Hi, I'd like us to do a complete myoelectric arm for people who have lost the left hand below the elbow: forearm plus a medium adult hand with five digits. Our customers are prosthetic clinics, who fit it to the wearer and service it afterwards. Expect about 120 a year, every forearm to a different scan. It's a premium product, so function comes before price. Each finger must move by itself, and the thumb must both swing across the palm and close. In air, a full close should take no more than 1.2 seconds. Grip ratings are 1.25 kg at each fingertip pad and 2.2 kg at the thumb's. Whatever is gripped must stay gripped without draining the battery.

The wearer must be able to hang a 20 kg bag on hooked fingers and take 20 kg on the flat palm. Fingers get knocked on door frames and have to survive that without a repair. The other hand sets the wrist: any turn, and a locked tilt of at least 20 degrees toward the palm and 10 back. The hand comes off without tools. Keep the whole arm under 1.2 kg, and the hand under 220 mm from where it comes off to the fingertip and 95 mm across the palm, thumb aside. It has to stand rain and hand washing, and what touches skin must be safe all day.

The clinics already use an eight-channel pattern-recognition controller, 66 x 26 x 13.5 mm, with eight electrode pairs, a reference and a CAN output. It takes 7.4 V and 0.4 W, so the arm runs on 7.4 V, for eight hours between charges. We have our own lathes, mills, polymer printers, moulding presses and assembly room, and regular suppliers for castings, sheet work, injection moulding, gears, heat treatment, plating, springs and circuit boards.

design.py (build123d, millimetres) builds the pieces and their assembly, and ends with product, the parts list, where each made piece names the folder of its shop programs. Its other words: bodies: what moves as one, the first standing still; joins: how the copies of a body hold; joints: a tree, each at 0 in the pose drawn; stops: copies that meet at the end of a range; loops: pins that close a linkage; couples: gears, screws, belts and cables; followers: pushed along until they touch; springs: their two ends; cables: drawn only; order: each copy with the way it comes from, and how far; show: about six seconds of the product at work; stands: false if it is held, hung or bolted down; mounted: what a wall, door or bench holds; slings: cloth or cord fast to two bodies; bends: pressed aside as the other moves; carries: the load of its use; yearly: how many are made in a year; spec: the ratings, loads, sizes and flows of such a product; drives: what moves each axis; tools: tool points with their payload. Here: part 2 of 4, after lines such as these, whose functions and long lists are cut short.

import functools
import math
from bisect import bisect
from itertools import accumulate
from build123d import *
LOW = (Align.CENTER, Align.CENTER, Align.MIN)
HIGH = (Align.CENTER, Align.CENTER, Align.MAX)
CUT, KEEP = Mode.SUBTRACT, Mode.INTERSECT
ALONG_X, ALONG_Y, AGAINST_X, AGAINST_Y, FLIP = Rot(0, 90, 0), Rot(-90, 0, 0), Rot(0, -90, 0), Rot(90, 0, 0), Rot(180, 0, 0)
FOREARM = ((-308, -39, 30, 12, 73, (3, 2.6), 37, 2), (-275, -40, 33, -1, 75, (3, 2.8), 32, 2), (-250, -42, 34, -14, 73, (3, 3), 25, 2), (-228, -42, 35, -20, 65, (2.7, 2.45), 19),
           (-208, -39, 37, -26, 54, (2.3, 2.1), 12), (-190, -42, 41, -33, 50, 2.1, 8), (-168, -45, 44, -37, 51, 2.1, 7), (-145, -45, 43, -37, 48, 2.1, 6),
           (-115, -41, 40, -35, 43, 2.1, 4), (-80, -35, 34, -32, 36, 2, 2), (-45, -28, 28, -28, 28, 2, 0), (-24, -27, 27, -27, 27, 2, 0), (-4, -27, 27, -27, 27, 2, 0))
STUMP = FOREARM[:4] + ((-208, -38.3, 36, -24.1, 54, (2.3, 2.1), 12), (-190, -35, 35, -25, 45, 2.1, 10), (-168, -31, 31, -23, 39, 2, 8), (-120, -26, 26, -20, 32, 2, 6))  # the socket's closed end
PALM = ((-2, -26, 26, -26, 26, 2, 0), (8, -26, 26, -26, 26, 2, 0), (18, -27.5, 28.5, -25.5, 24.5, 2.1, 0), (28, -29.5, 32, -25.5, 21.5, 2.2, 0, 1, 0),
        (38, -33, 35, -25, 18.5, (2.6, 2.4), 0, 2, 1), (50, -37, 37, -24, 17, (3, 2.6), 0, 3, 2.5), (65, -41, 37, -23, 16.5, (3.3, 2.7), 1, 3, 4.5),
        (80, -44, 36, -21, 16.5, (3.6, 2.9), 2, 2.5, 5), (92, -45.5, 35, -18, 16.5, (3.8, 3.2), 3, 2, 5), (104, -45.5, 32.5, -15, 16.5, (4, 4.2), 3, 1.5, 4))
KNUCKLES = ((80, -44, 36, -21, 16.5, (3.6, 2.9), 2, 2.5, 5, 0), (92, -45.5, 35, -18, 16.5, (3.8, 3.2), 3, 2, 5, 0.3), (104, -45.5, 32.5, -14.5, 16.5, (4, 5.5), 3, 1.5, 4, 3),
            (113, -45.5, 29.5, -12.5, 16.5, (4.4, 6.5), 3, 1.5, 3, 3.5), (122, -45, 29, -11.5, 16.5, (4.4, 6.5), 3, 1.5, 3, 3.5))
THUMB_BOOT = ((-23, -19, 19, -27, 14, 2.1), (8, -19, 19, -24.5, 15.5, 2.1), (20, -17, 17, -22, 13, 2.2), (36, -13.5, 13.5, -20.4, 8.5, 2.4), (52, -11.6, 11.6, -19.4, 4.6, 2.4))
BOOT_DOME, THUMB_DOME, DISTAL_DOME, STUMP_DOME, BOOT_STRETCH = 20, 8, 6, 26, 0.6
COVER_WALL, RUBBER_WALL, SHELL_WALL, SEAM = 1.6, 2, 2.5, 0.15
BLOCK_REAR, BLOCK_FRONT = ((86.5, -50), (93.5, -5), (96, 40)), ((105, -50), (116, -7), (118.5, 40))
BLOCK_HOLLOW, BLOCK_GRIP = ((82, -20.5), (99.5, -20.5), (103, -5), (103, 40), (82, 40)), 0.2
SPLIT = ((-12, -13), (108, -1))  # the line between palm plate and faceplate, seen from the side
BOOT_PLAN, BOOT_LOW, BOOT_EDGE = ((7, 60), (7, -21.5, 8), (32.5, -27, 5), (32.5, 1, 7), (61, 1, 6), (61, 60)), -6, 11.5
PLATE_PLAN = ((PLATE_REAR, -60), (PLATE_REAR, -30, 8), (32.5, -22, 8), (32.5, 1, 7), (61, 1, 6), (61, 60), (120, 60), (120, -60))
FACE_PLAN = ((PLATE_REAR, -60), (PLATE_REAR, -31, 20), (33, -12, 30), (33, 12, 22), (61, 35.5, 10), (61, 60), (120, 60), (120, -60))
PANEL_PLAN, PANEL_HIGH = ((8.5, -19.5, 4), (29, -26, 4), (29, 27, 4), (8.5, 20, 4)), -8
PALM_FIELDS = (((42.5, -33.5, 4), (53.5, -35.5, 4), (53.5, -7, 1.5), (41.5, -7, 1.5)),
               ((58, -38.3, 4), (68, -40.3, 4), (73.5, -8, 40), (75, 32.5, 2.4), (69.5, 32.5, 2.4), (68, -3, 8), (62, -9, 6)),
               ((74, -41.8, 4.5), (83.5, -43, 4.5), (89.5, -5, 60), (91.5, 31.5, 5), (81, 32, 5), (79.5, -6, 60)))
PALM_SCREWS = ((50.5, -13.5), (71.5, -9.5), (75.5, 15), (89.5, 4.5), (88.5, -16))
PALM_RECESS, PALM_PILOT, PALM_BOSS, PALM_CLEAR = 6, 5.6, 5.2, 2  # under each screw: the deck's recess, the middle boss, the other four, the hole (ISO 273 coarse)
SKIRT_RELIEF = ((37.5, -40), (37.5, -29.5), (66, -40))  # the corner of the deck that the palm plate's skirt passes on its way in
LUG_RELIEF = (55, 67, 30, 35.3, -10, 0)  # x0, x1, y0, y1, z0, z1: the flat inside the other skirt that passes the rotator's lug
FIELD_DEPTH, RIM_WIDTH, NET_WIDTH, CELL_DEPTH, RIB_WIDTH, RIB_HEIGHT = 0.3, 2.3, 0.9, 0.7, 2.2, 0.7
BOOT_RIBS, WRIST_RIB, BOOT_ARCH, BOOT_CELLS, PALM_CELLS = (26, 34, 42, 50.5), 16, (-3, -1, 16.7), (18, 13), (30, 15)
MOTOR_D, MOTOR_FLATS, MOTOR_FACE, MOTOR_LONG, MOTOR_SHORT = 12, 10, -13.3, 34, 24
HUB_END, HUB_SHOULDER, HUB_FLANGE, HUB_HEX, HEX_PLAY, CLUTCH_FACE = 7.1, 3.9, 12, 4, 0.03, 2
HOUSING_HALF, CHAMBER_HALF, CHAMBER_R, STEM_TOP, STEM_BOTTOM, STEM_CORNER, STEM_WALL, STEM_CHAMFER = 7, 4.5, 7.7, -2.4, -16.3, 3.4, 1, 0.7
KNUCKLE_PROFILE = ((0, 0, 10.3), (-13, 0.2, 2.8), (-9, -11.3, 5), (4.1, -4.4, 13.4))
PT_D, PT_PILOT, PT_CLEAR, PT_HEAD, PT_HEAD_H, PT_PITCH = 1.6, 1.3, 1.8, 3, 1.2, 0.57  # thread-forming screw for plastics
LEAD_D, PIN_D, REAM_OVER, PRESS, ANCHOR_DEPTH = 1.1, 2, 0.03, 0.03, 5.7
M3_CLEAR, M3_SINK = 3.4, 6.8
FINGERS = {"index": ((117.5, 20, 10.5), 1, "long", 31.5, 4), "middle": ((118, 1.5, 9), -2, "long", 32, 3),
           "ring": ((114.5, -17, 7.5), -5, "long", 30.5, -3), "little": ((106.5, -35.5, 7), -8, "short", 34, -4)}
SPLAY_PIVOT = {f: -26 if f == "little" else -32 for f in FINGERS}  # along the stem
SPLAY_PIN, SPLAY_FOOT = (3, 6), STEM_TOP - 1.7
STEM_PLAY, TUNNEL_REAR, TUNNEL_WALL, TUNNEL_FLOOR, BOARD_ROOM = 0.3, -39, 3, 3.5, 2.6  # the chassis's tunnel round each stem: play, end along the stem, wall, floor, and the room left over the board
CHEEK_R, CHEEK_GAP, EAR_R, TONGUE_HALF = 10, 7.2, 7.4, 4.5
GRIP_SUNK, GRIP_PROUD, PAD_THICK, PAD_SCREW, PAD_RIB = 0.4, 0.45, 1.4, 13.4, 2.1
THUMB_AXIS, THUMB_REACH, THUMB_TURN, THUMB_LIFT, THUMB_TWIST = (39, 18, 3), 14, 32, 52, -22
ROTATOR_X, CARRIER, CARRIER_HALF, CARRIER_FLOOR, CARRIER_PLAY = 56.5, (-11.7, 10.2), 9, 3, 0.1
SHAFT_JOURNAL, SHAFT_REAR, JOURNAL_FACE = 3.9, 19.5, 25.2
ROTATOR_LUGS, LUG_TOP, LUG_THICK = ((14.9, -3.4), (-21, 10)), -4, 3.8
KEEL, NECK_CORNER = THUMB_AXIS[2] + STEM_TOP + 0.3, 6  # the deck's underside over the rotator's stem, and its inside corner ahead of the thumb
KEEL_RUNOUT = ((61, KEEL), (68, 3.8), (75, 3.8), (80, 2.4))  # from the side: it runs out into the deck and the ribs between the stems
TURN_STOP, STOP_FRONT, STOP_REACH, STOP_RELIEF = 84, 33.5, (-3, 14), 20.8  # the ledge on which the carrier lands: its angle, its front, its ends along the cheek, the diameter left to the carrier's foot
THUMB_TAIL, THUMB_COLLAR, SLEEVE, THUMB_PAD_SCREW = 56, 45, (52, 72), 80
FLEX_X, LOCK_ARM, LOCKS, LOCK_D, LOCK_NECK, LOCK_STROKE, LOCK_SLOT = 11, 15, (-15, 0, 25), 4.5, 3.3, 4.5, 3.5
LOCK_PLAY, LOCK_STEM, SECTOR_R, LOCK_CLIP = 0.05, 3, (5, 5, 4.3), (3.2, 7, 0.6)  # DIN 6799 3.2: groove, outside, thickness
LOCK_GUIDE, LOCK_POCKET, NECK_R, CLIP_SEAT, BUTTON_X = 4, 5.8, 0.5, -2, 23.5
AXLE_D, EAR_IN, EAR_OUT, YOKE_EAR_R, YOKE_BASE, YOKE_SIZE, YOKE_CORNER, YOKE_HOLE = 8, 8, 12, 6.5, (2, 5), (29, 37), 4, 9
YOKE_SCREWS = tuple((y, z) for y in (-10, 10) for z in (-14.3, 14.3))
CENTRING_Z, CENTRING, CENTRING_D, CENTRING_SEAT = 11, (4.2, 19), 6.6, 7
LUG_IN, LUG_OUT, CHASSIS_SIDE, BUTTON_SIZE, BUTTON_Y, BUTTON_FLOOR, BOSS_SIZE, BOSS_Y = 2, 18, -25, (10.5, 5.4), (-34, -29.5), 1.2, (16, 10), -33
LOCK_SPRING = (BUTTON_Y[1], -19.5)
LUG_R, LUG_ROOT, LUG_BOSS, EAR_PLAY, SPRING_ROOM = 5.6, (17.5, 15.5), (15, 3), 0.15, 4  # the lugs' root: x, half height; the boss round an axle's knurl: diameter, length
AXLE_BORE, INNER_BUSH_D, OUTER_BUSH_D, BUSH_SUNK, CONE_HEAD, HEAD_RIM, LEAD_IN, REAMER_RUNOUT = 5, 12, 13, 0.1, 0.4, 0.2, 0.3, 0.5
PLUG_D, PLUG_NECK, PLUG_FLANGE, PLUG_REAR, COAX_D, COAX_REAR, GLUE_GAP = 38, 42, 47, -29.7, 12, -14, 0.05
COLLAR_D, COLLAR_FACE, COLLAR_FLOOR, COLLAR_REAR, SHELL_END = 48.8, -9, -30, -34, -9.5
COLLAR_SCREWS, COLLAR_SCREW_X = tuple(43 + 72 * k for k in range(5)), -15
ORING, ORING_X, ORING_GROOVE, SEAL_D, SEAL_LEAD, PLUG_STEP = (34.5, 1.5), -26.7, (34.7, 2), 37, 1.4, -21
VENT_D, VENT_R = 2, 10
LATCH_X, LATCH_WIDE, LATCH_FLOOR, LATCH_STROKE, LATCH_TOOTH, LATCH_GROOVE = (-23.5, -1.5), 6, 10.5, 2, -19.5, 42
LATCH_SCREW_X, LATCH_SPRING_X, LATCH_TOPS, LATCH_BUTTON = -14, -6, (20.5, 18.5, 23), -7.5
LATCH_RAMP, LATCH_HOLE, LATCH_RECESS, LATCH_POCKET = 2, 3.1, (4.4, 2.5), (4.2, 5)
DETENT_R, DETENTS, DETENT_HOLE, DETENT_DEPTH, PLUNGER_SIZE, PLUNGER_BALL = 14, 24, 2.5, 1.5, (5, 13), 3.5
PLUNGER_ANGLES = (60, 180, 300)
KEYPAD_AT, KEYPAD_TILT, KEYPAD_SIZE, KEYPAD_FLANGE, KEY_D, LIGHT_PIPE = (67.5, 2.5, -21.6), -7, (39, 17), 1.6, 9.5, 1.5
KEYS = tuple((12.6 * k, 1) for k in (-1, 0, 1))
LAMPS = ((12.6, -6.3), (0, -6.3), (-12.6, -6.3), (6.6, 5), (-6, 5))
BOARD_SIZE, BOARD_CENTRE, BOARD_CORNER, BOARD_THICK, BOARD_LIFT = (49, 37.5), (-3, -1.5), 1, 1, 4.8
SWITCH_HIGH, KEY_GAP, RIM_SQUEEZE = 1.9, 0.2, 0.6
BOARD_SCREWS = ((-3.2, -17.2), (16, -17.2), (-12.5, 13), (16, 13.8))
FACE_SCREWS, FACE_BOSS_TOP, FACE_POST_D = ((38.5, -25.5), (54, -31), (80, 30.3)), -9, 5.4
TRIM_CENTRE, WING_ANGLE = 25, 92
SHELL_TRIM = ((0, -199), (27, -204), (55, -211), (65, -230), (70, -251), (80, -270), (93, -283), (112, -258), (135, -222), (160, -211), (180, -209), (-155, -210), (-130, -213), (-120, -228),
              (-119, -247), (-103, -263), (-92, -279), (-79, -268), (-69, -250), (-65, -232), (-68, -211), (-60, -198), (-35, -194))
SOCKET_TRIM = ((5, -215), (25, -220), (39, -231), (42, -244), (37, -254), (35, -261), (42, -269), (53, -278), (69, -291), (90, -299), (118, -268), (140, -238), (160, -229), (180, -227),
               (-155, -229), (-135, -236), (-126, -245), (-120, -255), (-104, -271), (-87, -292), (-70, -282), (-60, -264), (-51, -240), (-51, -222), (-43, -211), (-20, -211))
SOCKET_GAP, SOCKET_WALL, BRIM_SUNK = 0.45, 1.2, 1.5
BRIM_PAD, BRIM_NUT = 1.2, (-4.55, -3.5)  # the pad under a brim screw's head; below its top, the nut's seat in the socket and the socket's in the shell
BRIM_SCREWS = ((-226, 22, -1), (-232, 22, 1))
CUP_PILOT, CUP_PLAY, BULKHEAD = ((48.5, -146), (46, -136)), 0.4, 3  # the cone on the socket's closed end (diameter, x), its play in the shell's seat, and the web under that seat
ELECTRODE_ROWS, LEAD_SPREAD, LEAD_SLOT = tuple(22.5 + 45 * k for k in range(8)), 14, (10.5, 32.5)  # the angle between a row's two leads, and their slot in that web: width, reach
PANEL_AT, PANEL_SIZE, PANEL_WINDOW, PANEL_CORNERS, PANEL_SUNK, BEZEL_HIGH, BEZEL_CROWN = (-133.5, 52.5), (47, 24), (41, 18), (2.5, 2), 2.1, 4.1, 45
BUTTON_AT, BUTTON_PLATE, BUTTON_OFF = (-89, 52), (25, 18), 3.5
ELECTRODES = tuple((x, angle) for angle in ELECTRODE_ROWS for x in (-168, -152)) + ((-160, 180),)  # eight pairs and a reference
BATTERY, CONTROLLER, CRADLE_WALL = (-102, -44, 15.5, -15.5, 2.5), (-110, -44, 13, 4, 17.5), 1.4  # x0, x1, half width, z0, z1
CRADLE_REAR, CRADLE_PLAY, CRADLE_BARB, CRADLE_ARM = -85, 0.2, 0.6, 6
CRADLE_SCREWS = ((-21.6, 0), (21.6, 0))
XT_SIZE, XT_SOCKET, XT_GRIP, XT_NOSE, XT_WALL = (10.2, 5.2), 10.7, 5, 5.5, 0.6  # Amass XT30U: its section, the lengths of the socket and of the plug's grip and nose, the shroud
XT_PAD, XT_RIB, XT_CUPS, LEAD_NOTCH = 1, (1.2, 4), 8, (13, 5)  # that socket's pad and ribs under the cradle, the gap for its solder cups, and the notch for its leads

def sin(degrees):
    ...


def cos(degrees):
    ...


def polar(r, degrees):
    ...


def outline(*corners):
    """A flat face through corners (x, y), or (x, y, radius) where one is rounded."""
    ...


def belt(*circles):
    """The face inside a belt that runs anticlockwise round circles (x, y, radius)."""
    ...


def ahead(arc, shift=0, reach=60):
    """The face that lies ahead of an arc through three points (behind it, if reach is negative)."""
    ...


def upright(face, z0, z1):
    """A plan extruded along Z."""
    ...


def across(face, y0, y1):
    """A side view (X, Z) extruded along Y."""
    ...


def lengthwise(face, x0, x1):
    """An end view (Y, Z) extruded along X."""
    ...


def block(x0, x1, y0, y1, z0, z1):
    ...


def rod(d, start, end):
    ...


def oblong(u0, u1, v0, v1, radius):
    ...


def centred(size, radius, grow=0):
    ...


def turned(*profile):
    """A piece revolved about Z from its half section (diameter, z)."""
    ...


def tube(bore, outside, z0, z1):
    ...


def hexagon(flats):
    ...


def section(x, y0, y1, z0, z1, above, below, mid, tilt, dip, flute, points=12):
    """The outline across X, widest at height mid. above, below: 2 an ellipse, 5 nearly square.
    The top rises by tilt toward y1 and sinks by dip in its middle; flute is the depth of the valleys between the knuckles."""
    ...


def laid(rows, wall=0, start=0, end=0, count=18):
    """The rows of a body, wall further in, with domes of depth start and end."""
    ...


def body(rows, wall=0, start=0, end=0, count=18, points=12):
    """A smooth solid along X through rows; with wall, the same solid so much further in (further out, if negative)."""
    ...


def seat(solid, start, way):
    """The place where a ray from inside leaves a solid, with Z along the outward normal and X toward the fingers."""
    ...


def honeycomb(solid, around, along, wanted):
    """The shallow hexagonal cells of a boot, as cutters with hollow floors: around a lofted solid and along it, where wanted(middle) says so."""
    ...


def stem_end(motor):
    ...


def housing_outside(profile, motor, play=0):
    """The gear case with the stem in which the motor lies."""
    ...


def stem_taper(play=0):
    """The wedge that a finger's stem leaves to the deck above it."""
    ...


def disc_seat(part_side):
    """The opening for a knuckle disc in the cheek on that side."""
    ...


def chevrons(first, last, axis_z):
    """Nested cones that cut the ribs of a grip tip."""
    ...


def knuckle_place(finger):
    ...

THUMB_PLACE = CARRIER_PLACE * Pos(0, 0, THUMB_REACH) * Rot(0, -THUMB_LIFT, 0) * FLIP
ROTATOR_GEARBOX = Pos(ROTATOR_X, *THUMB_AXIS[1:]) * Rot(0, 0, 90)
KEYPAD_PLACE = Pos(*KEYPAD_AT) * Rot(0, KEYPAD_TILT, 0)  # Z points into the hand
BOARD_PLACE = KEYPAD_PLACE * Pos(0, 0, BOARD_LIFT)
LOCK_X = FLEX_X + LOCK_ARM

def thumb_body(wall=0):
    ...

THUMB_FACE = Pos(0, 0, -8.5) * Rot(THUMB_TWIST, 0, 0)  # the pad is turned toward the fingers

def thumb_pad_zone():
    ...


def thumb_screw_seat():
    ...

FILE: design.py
def make_thumb_tip():
    """It slides over the stem of the thumb's gearbox; the boot and the sleeve lie on its neck."""
    with BuildPart() as tip:
        add(thumb_body())
        add(thumb_pad_zone() - thumb_body(PAD_THICK), mode=CUT)
        add(block(40, SLEEVE[1], -20, 20, -30, 20) - thumb_body(1), mode=CUT)
        add(block(40, THUMB_COLLAR, -20, 20, -30, 20), mode=CUT)
        add(lengthwise(oblong(-7.1, 7.1, STEM_BOTTOM - 0.1, STEM_TOP + 0.1, STEM_CORNER), 40, -stem_end(MOTOR_LONG)), mode=CUT)
        add(lengthwise(oblong(-4.55, 4.55, -14.05, -3.95, 1.5), 40, THUMB_TAIL + 5.3), mode=CUT)
        add(rod(PT_CLEAR, (THUMB_TAIL, 0, -9), (THUMB_TAIL, 15, -9)), mode=CUT)
        add(rod(PT_HEAD + 0.3, (THUMB_TAIL, 6.3, -9), (THUMB_TAIL, 15, -9)), mode=CUT)
        with Locations(thumb_screw_seat()):
            Cylinder(PT_PILOT / 2, 4.8, align=HIGH, mode=CUT)
    return tip.part


def make_thumb_grip_tip():
    with BuildPart() as pad:
        add(thumb_body())
        add(thumb_pad_zone(), mode=KEEP)
        add(THUMB_FACE * Compound(chevrons(THUMB_PAD_SCREW - 3, 93, 10)) - thumb_body(0.4), mode=CUT)
        add(thumb_body(PAD_THICK), mode=CUT)
        with Locations(thumb_screw_seat()):
            Cylinder(PT_HEAD / 2 + 0.1, 3, align=LOW, mode=CUT)
            Cylinder(PT_CLEAR / 2, 4, mode=CUT)
    return pad.part


def make_thumb_sleeve():
    """A silicone grip with three shallow grooves on its gripping side."""
    with BuildPart() as grooves:
        for x in (SLEEVE[0] + 6, SLEEVE[0] + 10.5, SLEEVE[0] + 15):
            add(THUMB_FACE * across(outline((x - 0.9, 1.5, 0.8), (x + 0.9, 1.5, 0.8), (x + 0.9, 18), (x - 0.9, 18)), -16, 16))
        add(thumb_body(0.1), mode=CUT)
    with BuildPart() as sleeve:
        add(thumb_body(-0.3))
        add(block(*SLEEVE, -20, 20, -30, 20), mode=KEEP)
        add(grooves.part, mode=CUT)
        add(thumb_body(1), mode=CUT)
    return sleeve.part


def carrier_outline():
    return belt((0, THUMB_REACH, 8.3), (CARRIER[0] + 4, 0, 4), (CARRIER[1] - 4, 0, 4))


def make_thumb_carrier():
    """A fork on the rotation shaft, with a set screw; its cheeks hold the flexion hub by two knuckle discs"""
    with BuildPart() as carrier:
        add(across(carrier_outline(), -CARRIER_HALF, CARRIER_HALF))
        add(block(-20, 20, -CHEEK_GAP, CHEEK_GAP, CARRIER_FLOOR, 30), mode=CUT)
        add(lengthwise(Rot(0, 0, 30) * hexagon(HUB_HEX + CARRIER_PLAY), -20, 20), mode=CUT)
        add(rod(3, (0, 0, 0), (0, CARRIER_HALF, 0)), mode=CUT)
        for side in (-1, 1):
            add(Pos(0, 0, THUMB_REACH) * disc_seat(side), mode=CUT)
    return carrier.part


SHAFT_LENGTH = ROTATOR_X + HUB_END - SHAFT_REAR
SHAFT_SHOULDER = JOURNAL_FACE + 0.1 - SHAFT_REAR
SHAFT_PROFILE = ((SHAFT_JOURNAL - 0.8, 0), (SHAFT_JOURNAL, 0.4), (SHAFT_JOURNAL, SHAFT_SHOULDER), (6, SHAFT_SHOULDER))


def make_rotation_shaft():
    """Hexagon bar, drawn to h9, through hub and carrier, with a journal that runs in the chassis"""
    with BuildPart() as shaft:
        extrude(hexagon(HUB_HEX), SHAFT_LENGTH, dir=(0, 0, 1))
        add(turned((0, 0), *SHAFT_PROFILE, (6, SHAFT_LENGTH), (0, SHAFT_LENGTH)), mode=KEEP)
    return shaft.part


# ================================================================ the covers of the hand
def palm_body(wall=0):
    return body(PALM, wall, count=16)


def palm_side(lift=0):
    (x0, z0), (x1, z1) = SPLIT
    return across(outline((x0, z0 + lift), (x1, z1 + lift), (x1, 60), (x0, 60)), -70, 70)


def plan_zone(plan, inset=0, z0=-40, z1=60):
    face = outline(*plan)
    return upright(Face(face.outer_wire().offset_2d(-inset)) if inset else face, z0, z1)


def front_zone(shift=0):
    return upright(ahead(BLOCK_REAR, shift), -40, 40)


def palm_screw_seat(x, y):
    top = seat(palm_body(), (x, y, 0), (0, 0, 1)).position
    return Pos(x, y, round(top.Z - 1.7, 1))


def make_palm_plate():
    """A raised pad with three shallow fields, inside a border; from above it keeps the splay pins in. Its middle boss locates it in the deck, and the other four only seat."""
    with BuildPart() as pad:
        add(plan_zone(PLATE_PLAN, 3))
        add(palm_side(3), mode=KEEP)
        add(front_zone(-2.4), mode=CUT)
        for field in PALM_FIELDS:
            add(plan_zone(field, z0=4), mode=CUT)
    with BuildPart() as plate:
        add(palm_body())
        add(plan_zone(PLATE_PLAN, -2, -20, 30) - pad.part - palm_body(FIELD_DEPTH), mode=CUT)
        add(plan_zone(PLATE_PLAN, SEAM) & palm_side(SEAM) - front_zone(), mode=KEEP)
        add(palm_body(COVER_WALL), mode=CUT)
        add(block(*LUG_RELIEF), mode=CUT)
        for x, y in PALM_SCREWS:
            with Locations(palm_screw_seat(x, y)):
                with Locations((0, 0, -0.9)):
                    Cylinder((PALM_PILOT if (x, y) == PALM_SCREWS[1] else PALM_BOSS) / 2, 1.7, align=LOW)
                Cylinder(PT_HEAD / 2 + 0.25, 4, align=LOW, mode=CUT)
                Cylinder(PALM_CLEAR / 2, 4, mode=CUT)
        for finger in FINGERS:
            head = knuckle_place(finger) * Pos(SPLAY_PIVOT[finger], 0, SPLAY_FOOT + SPLAY_PIN[1] + 0.25)
            add(head * rod(SPLAY_PIN[0] - 0.7, (0, 0, -1), (0, 0, 4)) & palm_body(COVER_WALL / 2))
            add(head * rod(SPLAY_PIN[0] + 0.6, (0, 0, -3), (0, 0, 0)), mode=CUT)
    return plate.part


def keypad_outline(grow=0):
    return centred(KEYPAD_SIZE, 6.5, grow)


def make_faceplate():
    """The back of the hand: it carries keypad and board."""
    with BuildPart() as bosses:
        add(KEYPAD_PLACE * upright(keypad_outline(2.6), -4, KEYPAD_FLANGE))
        add([rod(4.4, (x, y, -30), (x, y, FACE_BOSS_TOP)) for x, y in FACE_SCREWS])
        add([KEYPAD_PLACE * rod(4, (x, y, -4), (x, y, BOARD_LIFT)) for x, y in BOARD_SCREWS])
        add(palm_body(COVER_WALL / 2), mode=KEEP)
    with BuildPart() as plate:
        add(palm_body())
        add(plan_zone(FACE_PLAN, SEAM) - palm_side() - front_zone(), mode=KEEP)
        add(palm_body(COVER_WALL), mode=CUT)
        add(bosses.part)
        add(KEYPAD_PLACE * upright(keypad_outline(0.1), -4, 6), mode=CUT)
        add(KEYPAD_PLACE * upright(keypad_outline(1.6), KEYPAD_FLANGE, 6), mode=CUT)
        for x, y in BOARD_SCREWS:
            add(KEYPAD_PLACE * rod(PT_PILOT, (x, y, BOARD_LIFT - 3.5), (x, y, 6)), mode=CUT)
        for x, y in FACE_SCREWS:
            add(rod(PT_PILOT, (x, y, FACE_BOSS_TOP - 4), (x, y, 0)), mode=CUT)
    return plate.part


def make_keypad():
    """Three keys in one silicone mat, with five holes for light pipes; its rim is squeezed by 16 % between faceplate and board."""
    with BuildPart() as mat:
        add(upright(keypad_outline(), 0, KEYPAD_FLANGE))
        add(upright(keypad_outline(1.4), KEYPAD_FLANGE, BOARD_LIFT + RIM_SQUEEZE))
        add(upright(keypad_outline(-0.9), 1.1, 6), mode=CUT)
        with Locations(*KEYS):
            add(turned((0, -0.3), (KEY_D - 2, -0.3), (KEY_D - 2, -0.6), (KEY_D - 0.4, -0.6), (KEY_D, 0), (0, 0)))
            Cylinder(1.5, BOARD_LIFT - SWITCH_HIGH - KEY_GAP, align=LOW)
        with Locations(*LAMPS):
            Cylinder(LIGHT_PIPE / 2 - 0.05, 4, mode=CUT)
    return mat.part


def make_hand_board():
    with BuildPart() as board:
        with BuildSketch():
            with Locations(BOARD_CENTRE):
                RectangleRounded(*BOARD_SIZE, BOARD_CORNER)
            with Locations(*BOARD_SCREWS):
                Circle(PT_CLEAR / 2, mode=CUT)
        extrude(amount=BOARD_THICK)
    return board.part


def make_knuckle_block():
    """One rubber block, cored out from behind, grips the four stems and lets the fingers spread."""
    with BuildPart() as rubber:
        add(body(KNUCKLES, count=9, points=36))
        add(front_zone() - upright(ahead(BLOCK_FRONT), -40, 40), mode=KEEP)
        for finger in FINGERS:
            y0, y1 = -14 if finger == "little" else -10.3, 14 if finger == "index" else 10.3
            with BuildSketch(Plane.XZ, mode=Mode.PRIVATE) as sweep:
                Circle(CHEEK_R + 0.4)
                add(outline((-12.6, 14), (-12.2, 3, 2), (0, 0), (0, -CHEEK_R - 0.4), (20, -CHEEK_R - 0.4), (20, 14)))
            add(knuckle_place(finger) * across(sweep.sketch_local.face(), y0, y1), mode=CUT)
        for finger in FINGERS:
            add(knuckle_place(finger) * housing_outside(KNUCKLE_PROFILE, MOTOR_LONG, -BLOCK_GRIP), mode=CUT)
        add(body(KNUCKLES, COVER_WALL, count=9, points=36) & plan_zone(BLOCK_HOLLOW), mode=CUT)
    return rubber.part


def boot_zone(inset=0):
    return plan_zone(BOOT_PLAN, inset, BOOT_LOW + inset) - block(0, 40, -40, 0, -20, BOOT_EDGE)


def panel_zone(inset=0):
    return plan_zone(PANEL_PLAN, inset, -40, PANEL_HIGH - inset)


def button_outline(length, width):
    return centred((length, width), width / 2 - 0.6)

def make_wrist_cover():
    """A rubber cuff that bends with the wrist, with the boss for the lock button."""
    with BuildPart() as boss:
        loft([Pos(BUTTON_X, y, 0) * (Plane.XZ * button_outline(BOSS_SIZE[0] + grow, BOSS_SIZE[1] + grow)) for y, grow in ((BOSS_Y, -1), (BOSS_Y + 1, 0), (-25, 2))], ruled=True)
    with BuildPart() as cuff:
        add(palm_body())
        add(boss.part)
        add(block(0, 64, -60, 60, -40, 40), mode=KEEP)
        add([plan_zone(PLATE_PLAN) & palm_side(), plan_zone(FACE_PLAN) - palm_side(), boot_zone(), panel_zone()], mode=CUT)
        add(palm_body(RUBBER_WALL) & block(YOKE_BASE[0], 70, -60, 60, -40, 40), mode=CUT)
        add(rod(PLUG_FLANGE - 0.4, (-5, 0, 0), (5, 0, 0)), mode=CUT)
        add(Pos(BUTTON_X, 0, 0) * across(button_outline(BUTTON_SIZE[0] + 0.5, BUTTON_SIZE[1] + 0.5), -40, -20), mode=CUT)
    return cuff.part


def rimmed(zone, field):
    """A piece of the palm's skin whose rim stands higher than its field."""
    with BuildPart() as patch:
        add(palm_body(-RIB_HEIGHT))
        add(zone, mode=KEEP)
        add(field - palm_body(), mode=CUT)
        add(palm_body(RUBBER_WALL), mode=CUT)
    return patch.part


def palm_cells(field, wanted):
    return [cell for cell in (whole & field for whole in honeycomb(palm_body(), *PALM_CELLS, wanted)) if cell]


def make_wrist_panel():
    """The stretch panel on the back of the wrist: hexagons inside a rim, and one rib."""
    field = panel_zone(RIM_WIDTH) - block(WRIST_RIB, WRIST_RIB + RIB_WIDTH, -17, 17, -40, 0)
    with BuildPart() as panel:
        add(rimmed(panel_zone(), field))
        add(palm_cells(field, lambda p: p.Z < -9 and 9 < p.X < 29), mode=CUT)
    return panel.part


def thumb_cone(wall=0):
    return THUMB_PLACE * body(THUMB_BOOT, wall, start=BOOT_DOME, count=20)


def boot_rib(x):
    row = min(laid(THUMB_BOOT, -RIB_HEIGHT, BOOT_DOME, count=200), key=lambda r: abs(r[0] - x))
    return THUMB_PLACE * Solid.extrude(Face(section(x - RIB_WIDTH / 2, *row[1:])), (RIB_WIDTH, 0, 0))


def make_thumb_boot():
    """A raised net of hexagons and ribs, over both thumb axes and the front of the wrist."""
    around_cone, above_palm, (x, z, radius) = thumb_cone(-2.5), palm_body(-2.2), BOOT_ARCH
    field = boot_zone(RIM_WIDTH) - block(WRIST_RIB, WRIST_RIB + RIB_WIDTH, -17, 12, 0, 40)
    arch = THUMB_PLACE * Pos(x, 0, z) * ALONG_Y * tube(2 * radius - RIB_WIDTH, 2 * radius + RIB_WIDTH, 3, 25)
    ribs = [arch, *(THUMB_PLACE * block(x - RIB_WIDTH / 2, x + RIB_WIDTH / 2, -30, 30, -30, 30) for x in BOOT_RIBS)]
    on_cone = honeycomb(thumb_cone(), *BOOT_CELLS, lambda p: not above_palm.is_inside(p) and (THUMB_PLACE.inverse() * Pos(p)).position.X > -17)
    on_palm = palm_cells(boot_zone(RIM_WIDTH + 0.2) - block(WRIST_RIB - 0.2, WRIST_RIB + RIB_WIDTH + 0.2, -17.2, 12.2, 0, 40), lambda p: p.Z > 0 and 7 < p.X < 61 and (p.X < 33 or p.Y > 0) and not around_cone.is_inside(p))
    with BuildPart() as gaiter:
        add(thumb_cone())
        add([arch & thumb_cone(-RIB_HEIGHT), *(boot_rib(x) for x in BOOT_RIBS)])
        add(palm_body(1.2), mode=CUT)
    with BuildPart() as boot:
        add([rimmed(boot_zone(), field), gaiter.part])
        add(thumb_cone(RUBBER_WALL), mode=CUT)
        add(THUMB_PLACE * thumb_body(1 + BOOT_STRETCH), mode=CUT)
        add([*on_palm, *(part for cell in on_cone for part in cell.cut(*ribs).solids() if part.volume > 3)], mode=CUT)
    return boot.part


# ================================================================ chassis and wrist
# what is pressed into the lugs: diameter, y of its head and of its nose
AXLE = (AXLE_D, -LUG_OUT, -LUG_IN)
INNER_BUSH, OUTER_BUSH = (INNER_BUSH_D, -EAR_IN + EAR_PLAY + BUSH_SUNK, CLIP_SEAT), (OUTER_BUSH_D, CHASSIS_SIDE, -EAR_OUT - EAR_PLAY - BUSH_SUNK)


def headed_profile(d, head, nose):
    """The outside of an axle or bush, from its lead-in to the countersunk head on which it stops."""
    return (d - 2 * LEAD_IN, nose), (d, nose - LEAD_IN), (d, head + HEAD_RIM + CONE_HEAD), (d + 2 * CONE_HEAD, head + HEAD_RIM), (d + 2 * CONE_HEAD, head)


def headed_seat(d, head, end, point=0):
    """The reamed bore for it, with the countersink that leads it in and stops it; a blind one ends in the drill's point."""
    mouth, bore = d + 2 * CONE_HEAD + 0.1, d - PRESS
    on_cone = lambda diameter: (diameter, head + HEAD_RIM + CONE_HEAD - (diameter - d) / 2)
    return turned((0, head - 1), (mouth, head - 1), on_cone(mouth), on_cone(bore), (bore, end), (0, end + point))


def headed_sleeve(sizes, bore, pocket=None):
    """Its Z is the hand's Y. pocket: the diameter and the floor of a counterbore in its head."""
    _, head, nose = sizes
    with BuildPart() as sleeve:
        add(turned((bore, nose), *headed_profile(*sizes), (bore, head)))
        if pocket:
            with Locations((0, 0, head)):
                Cylinder(pocket[0] / 2, pocket[1] - head, align=LOW, mode=CUT)
        chamfer(sleeve.edges().group_by(Axis.Z)[0].sort_by(SortBy.RADIUS)[0], LEAD_IN)
    return sleeve.part


def make_wrist_axle():
    """Thick and hollow, to spread its load in the printed lugs. Its knurl bites in the outer lug's boss; the yoke's ear turns on its middle, in grease."""
    return headed_sleeve(AXLE, AXLE_BORE)


def make_inner_lock_bush():
    """Knurled; it goes in through the outer bush's seat, and takes the greater part of the lock pin's load."""
    return headed_sleeve(INNER_BUSH, LOCK_D)


def make_outer_lock_bush():
    """Knurled; the lock pin's outer land bears at its middle, and the lock spring stands in its pocket."""
    return headed_sleeve(OUTER_BUSH, LOCK_D, (LOCK_POCKET, LOCK_SPRING[1]))


def stem_tunnels():
    """The walls and floors that carry the frame back along the stems, as far as the motors' leads allow."""
    half = HOUSING_HALF + STEM_PLAY + TUNNEL_WALL
    outside = oblong(-half, half, STEM_BOTTOM - STEM_PLAY - TUNNEL_FLOOR, 0, TUNNEL_WALL)
    with BuildPart() as tunnels:
        add([knuckle_place(finger) * lengthwise(outside, TUNNEL_REAR, -10) for finger in FINGERS])
        add(BOARD_PLACE * Pos(BOARD_CENTRE) * upright(centred(BOARD_SIZE, BOARD_CORNER, 1), 0, BOARD_THICK + BOARD_ROOM), mode=CUT)
        add([rod(FACE_POST_D, (x, y, -30), (x, y, FACE_BOSS_TOP)) for x, y in FACE_SCREWS], mode=CUT)
    return tunnels.part


def turn_stop():
    """The ledge on which the thumb carrier's cheek lands flat, a little past the end of its range."""
    (_, thumb_y, thumb_z), (root, high) = THUMB_AXIS, LUG_ROOT
    inner, outer = (Vector(thumb_y, thumb_z) + Vector(CARRIER_HALF, reach).rotate(Axis.Z, -TURN_STOP) for reach in STOP_REACH)
    with BuildPart() as ledge:
        add(lengthwise(outline((inner.X, -high), (outer.X, -high), (outer.X, outer.Y), (inner.X, inner.Y)), root, STOP_FRONT))
        add(rod(STOP_RELIEF, (JOURNAL_FACE, thumb_y, thumb_z), THUMB_AXIS), mode=CUT)
    return ledge.part


def make_chassis():
    """A deck under the palm plate, deepest where it passes the thumb, with the frame for the stems in front and the wrist's lugs behind.
    Each stem lies in a tunnel, which holds it both ways until the clutch lets go; a ledge stops the thumb when it is knocked outward."""
    (_, thumb_y, thumb_z), (root, high) = THUMB_AXIS, LUG_ROOT
    rotator = [(ROTATOR_GEARBOX * Pos(x, y, LUG_TOP)).position for x, y in ROTATOR_LUGS]
    with BuildPart() as frame:
        add(block(33, 110, -50, 45, 2.5, 30))
        add(block(33, KEEL_RUNOUT[1][0], CHASSIS_SIDE, 12, KEEL, 3))
        add(across(outline((KEEL_RUNOUT[0][0], 0), *KEEL_RUNOUT, (KEEL_RUNOUT[-1][0], 0)), CHASSIS_SIDE, 16), mode=CUT)
        add(front_zone(-5.5))
        add(stem_tunnels())
        add(block(root, 34, CHASSIS_SIDE, 22.5, -high, high))
        add(block(33, 41, CHASSIS_SIDE, 2.5, FACE_BOSS_TOP, 3))
        add(across(belt((FLEX_X, 0, LUG_R), (root + 1, 1.5 - high, 1), (root + 1, high - 1.5, 1)), -LUG_OUT, LUG_OUT))
        add([rod(LUG_BOSS[0], (FLEX_X, side * (LUG_OUT - LUG_BOSS[1]), 0), (FLEX_X, side * LUG_OUT, 0)) for side in (-1, 1)])
        add([rod(FACE_POST_D, (x, y, FACE_BOSS_TOP), (x, y, 5)) for x, y in FACE_SCREWS])
        add(front_zone(), mode=CUT)
        add(plan_zone(SKIRT_RELIEF), mode=CUT)
        # the thumb's room
        add(upright(outline((JOURNAL_FACE, 60), (JOURNAL_FACE, 6.5, 3), (33, 6.5), (36, 2.5), (50, 2.5), (50, 7), (64.3, 7, NECK_CORNER), (64.3, 60)), -20, 30), mode=CUT)
        add(lengthwise(outline((6.5, 30), (6.5, 8.5), (thumb_y + 2, 8.5, 3), (thumb_y + 5, 3), (thumb_y + 5, 30)), 0, 30), mode=CUT)
        add(block(ROTATOR_X, 69, 27.8, 40, rotator[0].Z, 5))
        add(rod(5.4, rotator[1], rotator[1] + (0, 0, 8)))
        add(turn_stop())
        add(palm_body(RUBBER_WALL + 0.05), mode=KEEP)
        add(BOARD_PLACE * Pos(BOARD_CENTRE) * upright(centred(BOARD_SIZE, BOARD_CORNER, 0.5), -4, 3), mode=CUT)
        add(ROTATOR_GEARBOX * across(outline((-39, -20), (11.2, -20), (11.2, -4), (12.7, -4), (12.7, -1.9), (9, 8), (0, 10), (-14.3, 3.2), (-15.7, 1.2), (-15.7, STEM_TOP + 0.3), (-39, STEM_TOP + 0.3)), -7.2, 7.2), mode=CUT)
        add([rod(PT_PILOT, at, at + (0, 0, 4.8)) for at in rotator], mode=CUT)
        add(rod(SHAFT_JOURNAL + 0.15, (SHAFT_REAR - 0.3, thumb_y, thumb_z), (30, thumb_y, thumb_z)), mode=CUT)
        add(rod(HUB_HEX + 1.5, (ROTATOR_X, thumb_y, thumb_z), (80, thumb_y, thumb_z)), mode=CUT)
        # the stems and their splay pins
        for finger in FINGERS:
            room = lengthwise(oblong(-HOUSING_HALF - STEM_PLAY, HOUSING_HALF + STEM_PLAY, STEM_BOTTOM - STEM_PLAY, STEM_TOP + 0.2, STEM_CORNER), stem_end(MOTOR_LONG) - 0.6, -10) - stem_taper(0.2)
            for splay in (0, FINGERS[finger][4]):
                add(knuckle_place(finger) * room.rotate(Axis((SPLAY_PIVOT[finger], 0, 0), (0, 0, 1)), splay), mode=CUT)
            add(knuckle_place(finger) * rod(SPLAY_PIN[0] + REAM_OVER, (SPLAY_PIVOT[finger], 0, -5), (SPLAY_PIVOT[finger], 0, 15)), mode=CUT)
        # the wrist
        for y0, y1, reach in ((-EAR_OUT - EAR_PLAY, -EAR_IN + EAR_PLAY, LOCK_ARM + SECTOR_R[0] + 0.5), (EAR_IN - EAR_PLAY, EAR_OUT + EAR_PLAY, YOKE_EAR_R + 1.3)):
            add([rod(2 * reach, (FLEX_X, y0, 0), (FLEX_X, y1, 0)), block(0, root, y0, y1, -20, 20)], mode=CUT)
        add(block(0, CENTRING[1], -SPRING_ROOM, SPRING_ROOM, -20, 20) - across(belt((FLEX_X, 0, LUG_R), (24, 0, 8)), -LUG_OUT, LUG_OUT), mode=CUT)
        add(block(0, CENTRING[1], -LUG_IN, LUG_IN, -20, 20), mode=CUT)
        add(across(outline((CENTRING[1], 3.9), (CENTRING[1], -7.5), (21.5, -7.5, 2), (27, -20), (44, -20), (28, 3.9, 2)), CLIP_SEAT, SPRING_ROOM), mode=CUT)
        add(block(LOCK_X - 3.8, LOCK_X + 3.8, CLIP_SEAT, CLIP_SEAT + 1.2, 0, 30), mode=CUT)
        add([rod(4, (CENTRING[1] - 2, 0, z), (CENTRING[1], 0, z)) for z in (-CENTRING_Z, CENTRING_Z)])
        add([Pos(FLEX_X, 0, 0) * side * headed_seat(*AXLE) for side in (ALONG_Y, AGAINST_Y)], mode=CUT)
        with Locations(Pos(LOCK_X, 0, 0) * ALONG_Y):
            add(headed_seat(*OUTER_BUSH[:2], -EAR_IN + EAR_PLAY), mode=CUT)
            add(headed_seat(*INNER_BUSH[:2], CLIP_SEAT + REAMER_RUNOUT, point=0.3 * INNER_BUSH_D), mode=CUT)
        add(rod(LOCK_D + 1, (LOCK_X, 0, 0), (LOCK_X, PIN_ENDS[1] + LOCK_STROKE + 0.5, 0)), mode=CUT)
        # screws
        for x, y in PALM_SCREWS:
            with Locations(palm_screw_seat(x, y) * Pos(0, 0, -0.9)):
                Cylinder(PALM_RECESS / 2, 4, align=LOW, mode=CUT)
                Cylinder(PT_PILOT / 2, 4.2, align=HIGH, mode=CUT)
        for x, y in FACE_SCREWS:
            add(rod(PT_CLEAR, (x, y, -20), (x, y, 0)), mode=CUT)
            add(rod(PT_HEAD + 0.4, (x, y, FACE_BOSS_TOP + 2.6), (x, y, 30)), mode=CUT)
    return frame.part


LOCK_SEATS = [(FLEX_X + x, z) for x, z in (polar(LOCK_ARM, angle) for angle in LOCKS)]


def yoke_ear(sector):
    """The side view of an ear; the one on the little finger's side runs on into the lock's sector."""
    foot = (YOKE_BASE[1] - 1, 0, YOKE_EAR_R + 0.5)
    ends = [(FLEX_X + LOCK_ARM * cos(angle), LOCK_ARM * sin(angle), r) for angle, r in zip((LOCKS[0], (LOCKS[0] + LOCKS[2]) / 2, LOCKS[2]), SECTOR_R)]
    return belt(foot, *ends) if sector else belt(foot, (FLEX_X, 0, YOKE_EAR_R))


def lock_slot():
    """The arc in which the lock pin's neck runs between its three seats."""
    with BuildSketch() as slot:
        SlotArc(Edge.make_circle(LOCK_ARM, Plane((FLEX_X, 0, 0)), LOCKS[0], LOCKS[2]), LOCK_SLOT)
    return slot.sketch.face()


def make_yoke():
    with BuildPart() as yoke:
        add(across(yoke_ear(True), -EAR_OUT, -EAR_IN))
        add(across(yoke_ear(False), EAR_IN, EAR_OUT))
        add(block(-10, YOKE_BASE[1], -20, 20, -20, 20), mode=CUT)
        with BuildSketch(Plane.YZ.offset(YOKE_BASE[0])):
            RectangleRounded(*YOKE_SIZE, YOKE_CORNER)
            Circle(YOKE_HOLE / 2, mode=CUT)
        extrude(amount=YOKE_BASE[1] - YOKE_BASE[0])
        with Locations(Plane.YZ.offset(YOKE_BASE[1])):
            with Locations(*YOKE_SCREWS):
                CounterSinkHole(M3_CLEAR / 2, M3_SINK / 2, 4, 90)
            with Locations((0, -CENTRING_Z), (0, CENTRING_Z)):
                Cylinder(CENTRING_SEAT / 2, YOKE_BASE[1] - CENTRING[0], align=HIGH, mode=CUT)
        add(rod(AXLE_D + REAM_OVER, (FLEX_X, -20, 0), (FLEX_X, 20, 0)), mode=CUT)
        add(across(lock_slot(), -20, 0), mode=CUT)
        add([rod(LOCK_D, (x, -20, z), (x, 0, z)) for x, z in LOCK_SEATS], mode=CUT)
    return yoke.part


PIN_ENDS, PIN_CHAMFER, PIN_LAND = (BUTTON_Y[0] + BUTTON_FLOOR, CLIP_SEAT + 1.8), LEAD_IN, LOCK_D - LOCK_PLAY
PIN_PROFILE = ((LOCK_STEM - 2 * PIN_CHAMFER, PIN_ENDS[0]), (LOCK_STEM, PIN_ENDS[0] + PIN_CHAMFER), (LOCK_STEM, BUTTON_Y[1]), (LOCK_GUIDE, BUTTON_Y[1]),
               (LOCK_GUIDE, LOCK_SPRING[1]), (PIN_LAND, LOCK_SPRING[1] + PIN_CHAMFER), (PIN_LAND, PIN_ENDS[1] - PIN_CHAMFER), (PIN_LAND - 2 * PIN_CHAMFER, PIN_ENDS[1]))
PIN_GROOVES = ((LOCK_NECK, -EAR_OUT - LOCK_STROKE - 0.5, -EAR_IN - LOCK_STROKE + 0.5), (LOCK_CLIP[0], CLIP_SEAT - 0.04, CLIP_SEAT + LOCK_CLIP[2]))  # the neck, and the clip's groove


def make_lock_pin():
    """It bears in a bronze bush on each side of the sector. Pushed in, its neck lies in the sector's slot and the wrist is free. Its Z is the hand's Y."""
    with BuildPart() as pin:
        add(turned((0, PIN_ENDS[0]), *PIN_PROFILE, (0, PIN_ENDS[1])))
        for d, z0, z1 in PIN_GROOVES:
            add(tube(d, LOCK_D + 1, z0, z1), mode=CUT)
        fillet(pin.edges().filter_by(GeomType.CIRCLE).filter_by(lambda e: abs(2 * e.radius - LOCK_NECK) < 0.01), NECK_R)
    return pin.part


def make_lock_button():
    with BuildPart() as button:
        extrude(button_outline(*BUTTON_SIZE), BUTTON_Y[1] - BUTTON_Y[0], dir=(0, 0, 1))
        chamfer(button.edges().group_by(Axis.Z)[0], 0.4)
        with Locations(*(Pos(1.3 * k, 0, 0) * Rot(0, 0, 25) for k in range(-3, 4))):
            Box(0.5, 8, 0.5, mode=CUT)
        with Locations((LOCK_X - BUTTON_X, 0, BUTTON_FLOOR)):
            Cylinder(LOCK_STEM / 2 + 0.1, 6, align=LOW, mode=CUT)
    return button.part


PLUG_PROFILE = ((SEAL_D - 2, PLUG_REAR), (SEAL_D - 0.08, PLUG_REAR + 1), (SEAL_D - 0.08, ORING_X - ORING_GROOVE[1] / 2), (ORING_GROOVE[0], ORING_X - ORING_GROOVE[1] / 2),
                (ORING_GROOVE[0], ORING_X + ORING_GROOVE[1] / 2), (SEAL_D - 0.08, ORING_X + ORING_GROOVE[1] / 2), (SEAL_D - 0.08, PLUG_STEP), (PLUG_D - 0.08, PLUG_STEP + 1),
                (PLUG_D - 0.08, COLLAR_FACE + 0.1), (PLUG_NECK, COLLAR_FACE + 0.1), (PLUG_NECK, -1), (PLUG_FLANGE - 1, -1), (PLUG_FLANGE, -0.5), (PLUG_FLANGE, YOKE_BASE[0]))
PLUG_POCKETS, PLUG_POCKET, PLUG_THREAD = tuple(polar(12.3, angle) for angle in (90, 180, 270)), (9, 17), 8
PLUNGERS = tuple(polar(DETENT_R, angle) for angle in PLUNGER_ANGLES)
LATCH_PLANE = Plane((LATCH_FLOOR, 0, 0), x_dir=(0, 0, 1), z_dir=(1, 0, 0))


def latch_outline(play=0):
    with BuildSketch() as slot:
        with Locations((sum(LATCH_X) / 2, 0)):
            SlotOverall(LATCH_X[1] - LATCH_X[0] + 2 * play, LATCH_WIDE + 2 * play)
    return slot.sketch.face()


def make_wrist_plug():
    """The hand's half of the quick disconnect. Its Z is the hand's X, and its X points to the back of the hand."""
    with BuildPart() as plug:
        add(turned((COAX_D, PLUG_REAR), *PLUG_PROFILE, (YOKE_HOLE, YOKE_BASE[0]), (YOKE_HOLE, COAX_REAR), (COAX_D, COAX_REAR)))
        extrude(LATCH_PLANE * latch_outline(0.05), 20, dir=(1, 0, 0), mode=CUT)
        add(rod(2, (0, 0, LATCH_SCREW_X), (20, 0, LATCH_SCREW_X)), mode=CUT)
        with Locations(*((-z, y, YOKE_BASE[0]) for y, z in YOKE_SCREWS)):
            Hole(1.5, PLUG_THREAD)
        with Locations(*((x, y, YOKE_BASE[0]) for x, y in PLUG_POCKETS)):
            Hole(PLUG_POCKET[0] / 2, PLUG_POCKET[1])
        with Locations(*((x, y, PLUG_REAR) for x, y in PLUNGERS)):
            Cylinder(PLUNGER_SIZE[0] / 2, PLUNGER_SIZE[1], align=LOW, mode=CUT)
    return plug.part


def make_latch():
    """Its tooth runs in the collar's groove; its button stands out of the neck. Z points out from the wrist's axis."""
    (tooth, back, button), foot, rear = LATCH_TOPS, LATCH_FLOOR + LATCH_STROKE, LATCH_X[0]
    with BuildPart() as latch:
        add(upright(latch_outline(), foot, button))
        add(across(outline((rear - 1, tooth - LATCH_RAMP - 1), (rear + LATCH_RAMP, tooth), (LATCH_TOOTH, tooth), (LATCH_TOOTH, back), (LATCH_BUTTON, back), (LATCH_BUTTON, 30), (rear - 1, 30)), -5, 5), mode=CUT)
        with Locations((LATCH_SCREW_X, 0, back)):
            CounterBoreHole(LATCH_HOLE / 2, LATCH_RECESS[0] / 2, LATCH_RECESS[1], 10)
        with Locations((LATCH_SPRING_X, 0, foot)):
            Cylinder(LATCH_POCKET[0] / 2, LATCH_POCKET[1], align=LOW, mode=CUT)
    return latch.part


COLLAR_GROOVE, COLLAR_EDGE, COLLAR_THREAD = (LATCH_GROOVE, LATCH_X[0] - 0.3, LATCH_TOOTH + 0.1), 0.5, 7
COLLAR_BORE = ((PLUG_D + 1.6, COLLAR_FACE), (PLUG_D, COLLAR_FACE - 1.4), (PLUG_D, COLLAR_GROOVE[1]), (SEAL_D, COLLAR_GROOVE[1] - SEAL_LEAD), (SEAL_D, COLLAR_FLOOR),
               (COAX_D, COLLAR_FLOOR), (COAX_D, COLLAR_REAR))


def make_collar():
    """The forearm's half of the quick disconnect, with the ring of holes on which the wrist indexes. The O-ring passes clear of the screw holes and the latch's groove,
    and seals in a narrower bore behind them; the air that the plug drives out goes through a vent into the forearm."""
    with BuildPart() as collar:
        add(turned((COLLAR_D - 2 * COLLAR_EDGE, COLLAR_REAR), (COLLAR_D, COLLAR_REAR + COLLAR_EDGE), (COLLAR_D, COLLAR_FACE), *COLLAR_BORE))
        add(tube(PLUG_D - 1, *COLLAR_GROOVE), mode=CUT)
        with Locations((0, 0, COLLAR_FLOOR)):
            with PolarLocations(DETENT_R, DETENTS):
                Cylinder(DETENT_HOLE / 2, DETENT_DEPTH, align=HIGH, mode=CUT)
        add([rod(3, (0, 0, COLLAR_SCREW_X), (*polar(30, 180 + angle), COLLAR_SCREW_X)) for angle in COLLAR_SCREWS], mode=CUT)
        with Locations(*((-z, y, COLLAR_REAR) for y, z in CRADLE_SCREWS)):
            Cylinder(1.25, COLLAR_THREAD, align=LOW, mode=CUT)
        with Locations((-VENT_R, 0, COLLAR_REAR)):
            Cylinder(VENT_D / 2, COLLAR_FLOOR - COLLAR_REAR, align=LOW, mode=CUT)
    return collar.part


# ================================================================ forearm
def forearm_body(wall=0):
    return body(FOREARM, wall, count=30, points=16)


def stump_body(wall=0):
    return body(STUMP, SHELL_WALL + SOCKET_GAP + wall, end=STUMP_DOME, count=26, points=16)


def beyond_trim(trim, gap=0):
    """All that lies behind a trim line, and clear of it and of its two wings by gap."""
    line = [(angle + 1.5 * gap * math.tanh((angle - math.copysign(WING_ANGLE, angle)) / 10), x - gap) for angle, x in trim]
    rings = [Edge.make_spline([Vector(x, r * sin(angle), TRIM_CENTRE + r * cos(angle)) for angle, x in line], periodic=True, parameters=list(range(len(trim) + 1))) for r in (4, 85)]
    return Solid.extrude(Face.make_surface_from_curves(*rings), (-150, 0, 0))


def on_forearm(x, angle):
    """A place on the shell, at that angle from the top toward the little finger."""
    return seat(forearm_body(), (x, 0, 5), (0, -sin(angle), cos(angle)))


def brim_seat(x, z, side):
    return seat(forearm_body(), (x, 0, z), (0, side, 0)) * Pos(0, 0, BRIM_PAD)


def collar_screw_place(angle):
    return Pos(COLLAR_SCREW_X, 0, 0) * Rot(angle, 0, 0) * Pos(0, 0, 26.8)


def electrode_seat(x, angle):
    """On the inside of the socket, with Z pointing outward."""
    return seat(stump_body(SOCKET_WALL), (x, 0, 7), (0, sin(angle), cos(angle))) * Pos(0, 0, 0.2)


def cup_pilot(grow=0):
    """The cone on the socket's closed end, so much larger across."""
    (_, rear), (_, front) = CUP_PILOT
    return Pos(0, 0, STUMP[-1][6]) * ALONG_X * turned((0, rear), *((d + grow, x) for d, x in CUP_PILOT), (0, front))


def cup_seat():
    """A bulkhead that holds the socket's closed end, so that the shell can't hinge on the two brim screws. Its slots take the electrodes' leads as the socket goes in;
    the two lowest are joined, for the reference's lead and the power lead's plug."""
    (_, rear), (_, front), (wide, reach) = *CUP_PILOT, LEAD_SLOT
    middle, ways = (rear + front) / 2, [90 - angle - LEAD_SPREAD / 2 for angle in ELECTRODE_ROWS]
    with BuildPart() as bulkhead:
        add(forearm_body(SHELL_WALL / 2) & block(middle - BULKHEAD / 2, middle + BULKHEAD / 2, -60, 60, -60, 60))
        add(cup_pilot(CUP_PLAY + 2 * SHELL_WALL))
        add(cup_pilot(CUP_PLAY), mode=CUT)
        with BuildSketch(Plane((middle, 0, STUMP[-1][6]), x_dir=(0, 1, 0), z_dir=(1, 0, 0))):
            add([Rot(0, 0, way) * oblong(0, reach, -wide / 2, wide / 2, 2) for way in ways])
            add(outline((0, 0), *(polar(reach, way) for way in sorted(ways, key=sin)[:2])))
        extrude(amount=front - rear, both=True, mode=CUT)
    return bulkhead.part

def make_forearm_shell():
    with BuildPart() as shell:
        add(forearm_body())
        add(block(SHELL_END, 0, -40, 40, -40, 40), mode=CUT)
        add(beyond_trim(SHELL_TRIM), mode=CUT)
        pad = on_forearm(*PANEL_AT) * upright(centred(PANEL_SIZE, PANEL_CORNERS[0], 1.5), -PANEL_SUNK - 2.4, 3)
        add(forearm_body(SHELL_WALL) - pad, mode=CUT)
        add(cup_seat())
        with Locations(on_forearm(*PANEL_AT)):
            add(upright(centred(PANEL_SIZE, PANEL_CORNERS[0], 0.15), -PANEL_SUNK, 5), mode=CUT)
            add(upright(centred(PANEL_WINDOW, PANEL_CORNERS[1], 0.15), -6.5, 5), mode=CUT)
        with Locations(on_forearm(*BUTTON_AT)):
            add(upright(button_outline(BUTTON_PLATE[0] + 0.2, BUTTON_PLATE[1] + 0.2), -1.3, 5), mode=CUT)
            with Locations((BUTTON_OFF, 0, 0)):
                Cylinder(6.1, 12, mode=CUT)
        with Locations(*(collar_screw_place(angle) for angle in COLLAR_SCREWS)):
            CounterSinkHole(M3_CLEAR / 2, M3_SINK / 2, 5, 90)
        add([brim_seat(*at) * turned((0, -BRIM_PAD - 1), (14, -BRIM_PAD - 1), (10, 0), (0, 0)) for at in BRIM_SCREWS])
        with Locations(*(brim_seat(*at) for at in BRIM_SCREWS)):
            Cylinder(2.2, 12, mode=CUT)
            with Locations((0, 0, -2)):  # the nut's barrel
                Cylinder(3.4, 3, align=HIGH, mode=CUT)
            with Locations((0, 0, BRIM_NUT[1])):
                Cylinder(6.5, 3, align=HIGH, mode=CUT)
    return shell.part


def make_inner_socket():
    """A thin, springy cup for the stump; its thicker brim has two wings that hold above the elbow, and a cone on its closed end stands in the shell's seat."""
    brim = [brim_seat(*at) * Pos(0, 0, BRIM_NUT[0]) for at in BRIM_SCREWS]
    with BuildPart() as socket:
        add(forearm_body(BRIM_SUNK))
        add(beyond_trim(SHELL_TRIM, 0.8), mode=KEEP)
        add(stump_body())
        add(cup_pilot())
        add(beyond_trim(SOCKET_TRIM), mode=CUT)
        with Locations(*brim):
            Cylinder(6, 2 * (BRIM_NUT[1] - BRIM_NUT[0]))
        with Locations(*(electrode_seat(*at) for at in ELECTRODES)):
            Cylinder(3.8, 2, align=LOW)
        add(stump_body(SOCKET_WALL), mode=CUT)
        with Locations(*(electrode_seat(*at) for at in ELECTRODES)):
            Cylinder(4.9, 2, align=HIGH, mode=CUT)
            Cylinder(1.7, 8, mode=CUT)
        with Locations(*brim):
            Cylinder(5.1, 3, align=HIGH, mode=CUT)
            Cylinder(3.4, 8, mode=CUT)
    return socket.part


DOME_D, DOME_EDGE, DOME_TOP = 9.4, -0.4, -2.6
DOME_R = (DOME_D ** 2 / 4 + (DOME_EDGE - DOME_TOP) ** 2) / (2 * (DOME_EDGE - DOME_TOP))
STUD_PROFILE = ((2.3, 4.5), (3, 4.15), (3, 1.1), (2.3, 1.1), (2.3, 0), (DOME_D, 0), (DOME_D, DOME_EDGE))


def make_electrode():
    """A skin contact on an M3 stud"""
    with BuildPart() as electrode:
        with BuildSketch(Plane.XZ):
            with BuildLine():
                Polyline((0, DOME_TOP), (0, STUD_PROFILE[0][1]), *((d / 2, z) for d, z in STUD_PROFILE))
                RadiusArc((0, DOME_TOP), (DOME_D / 2, DOME_EDGE), -DOME_R)
            make_face()
        revolve(axis=Axis.Z)
    return electrode.part


NUT_PROFILE = ((6.2, 2.35), (6.6, 2.05), (6.6, 0), (10, 0), (10, -0.45), (9.6, -0.6))


def make_brim_nut():
    """An M4 nut whose flange lies just below the socket's inside; its barrel reaches into the shell"""
    return turned((4, NUT_PROFILE[0][1]), *NUT_PROFILE, (4, NUT_PROFILE[-1][1]))


XT_SEAT = BATTERY[3] - CRADLE_WALL - XT_PAD
XT_PLACE = Pos(CRADLE_REAR, 0, XT_SEAT - XT_SIZE[1] / 2)  # the middle of the socket's mouth, which faces the elbow


def make_cradle():
    """It holds battery and controller behind the collar, each by two springy arms with a barb, and the power lead's socket in a trough underneath"""
    (rib, rib_high), trough = XT_RIB, XT_SIZE[0] / 2 + CRADLE_PLAY
    with BuildPart() as cradle:
        for x0, x1, half, z0, z1 in (BATTERY, CONTROLLER):
            inner, outer, catch = half + CRADLE_PLAY, half + CRADLE_WALL, x0 - 0.1
            add(lengthwise(oblong(-outer, outer, z0 - CRADLE_WALL, z1 + CRADLE_WALL, 4), CRADLE_REAR, COLLAR_REAR))
            arm = ((CRADLE_REAR, outer), (catch - 2.5, outer), (catch - 2.5, inner), (catch - 0.6, half - CRADLE_BARB), (catch, half - CRADLE_BARB), (catch, inner), (CRADLE_REAR, inner))
            add([upright(outline(*((x, side * y) for x, y in arm)), (z0 + z1 - CRADLE_ARM) / 2, (z0 + z1 + CRADLE_ARM) / 2) for side in (-1, 1)])
        add(lengthwise(oblong(-24.1, 24.1, -3.5, 3.5, 3), COLLAR_REAR - 3, COLLAR_REAR))
        for x0, x1, half, z0, z1 in (BATTERY, CONTROLLER):
            add(lengthwise(oblong(-half - CRADLE_PLAY, half + CRADLE_PLAY, z0 - CRADLE_PLAY, z1 + CRADLE_PLAY, 3), CRADLE_REAR, x1), mode=CUT)
        add(block(BATTERY[1], 0, -10, 10, -11, 14), mode=CUT)
        add(block(COLLAR_REAR - LEAD_NOTCH[0], 0, -LEAD_NOTCH[1] / 2, LEAD_NOTCH[1] / 2, -30, 0), mode=CUT)
        with Locations((CRADLE_REAR, 0, XT_SEAT)):
            add(block(0, XT_SOCKET + rib, -trough - rib, trough + rib, -rib_high, XT_PAD))
            add([block(0, XT_SOCKET, -trough, trough, -rib_high, 0), block(0, 2 * XT_SOCKET, -XT_CUPS / 2, XT_CUPS / 2, -rib_high, 0)], mode=CUT)
        add([rod(2.9, (-50, y, z), (0, y, z)) for y, z in CRADLE_SCREWS], mode=CUT)
    return cradle.part


def make_bezel():
    """The bright frame of the power panel, crowned like the forearm."""
    with BuildPart() as bezel:
        extrude(centred(PANEL_SIZE, PANEL_CORNERS[0]), BEZEL_HIGH, dir=(0, 0, 1))
        with Locations(Pos(0, 0, BEZEL_HIGH - BEZEL_CROWN) * ALONG_X):
            Cylinder(BEZEL_CROWN, 60, mode=KEEP)
        extrude(centred(PANEL_WINDOW, PANEL_CORNERS[1]), BEZEL_HIGH + 1, dir=(0, 0, 1), mode=CUT)
    return bezel.part


# ================================================================ springs, and what is bought
# outside, wire, active coils, free length, fitted length
SPRINGS = {"centring": (CENTRING_D, 0.8, 6.5, 19.5, CENTRING[1] - CENTRING[0]), "lock": (5.4, 0.5, 6, 14, LOCK_SPRING[1] - LOCK_SPRING[0]), "latch": (4, 0.45, 5, 9.5, LATCH_STROKE + LATCH_POCKET[1])}


def coil(name):
    outside, wire, _, _, fitted = SPRINGS[name]
    return tube(outside - 2 * wire, outside, 0, fitted)


def make_centring_spring():
    return coil("centring")


def make_lock_spring():
    return coil("lock")


def make_latch_spring():
    return coil("latch")


def screw(d, length, head, socket, cross=False):
    """A screw whose head is given as a half section, with a hexagon socket (across flats, depth) or a cross recess."""
    top = head[-1][1]
    with BuildPart() as fastener:
        add(turned((0, -length), (0.78 * d, -length), (d, 0.12 * d - length), *head, (0, top)))
        with BuildSketch(Plane.XY.offset(top)):
            if cross:
                Rectangle(socket[0], 0.7)
                Rectangle(0.7, socket[0])
            else:
                add(hexagon(socket[0]))
        extrude(amount=-socket[1], mode=CUT)
    return fastener.part


def plastic_screw(length):
    return screw(PT_D, length, ((PT_D, 0), (PT_HEAD, 0), (PT_HEAD, PT_HEAD_H - 0.4), (PT_HEAD - 0.7, PT_HEAD_H)), (1.3, 0.7))


def countersunk_screw(d, length, cross=False):
    return screw(d, length, ((d, -0.62 * d), (2.24 * d, 0)), (d + 0.4 if cross else 0.66 * d, 0.44 * d), cross)


def make_brim_screw():
    return screw(4, 5, ((4, 0), (7.6, 0), (7.6, 0.35), (6.9, 0.9), (5.3, 1.7), (3.1, 2.2)), (2.5, 1.3))


def make_cradle_screw():
    return screw(2.5, 8, ((2.5, 0), (4.5, 0), (4.5, 2.25), (4.1, 2.5)), (2, 1.3))


def make_set_screw():
    return screw(3, 6, ((3, 0),), (1.5, 2))


def make_shoulder_screw():
    shoulder = LATCH_TOPS[1] - LATCH_RECESS[1] - LATCH_FLOOR
    return screw(2, shoulder + 3.5, ((2, -shoulder), (3, -shoulder), (3, 0), (4.2, 0), (4.2, 1.8), (3.9, 2)), (1.5, 1.1))
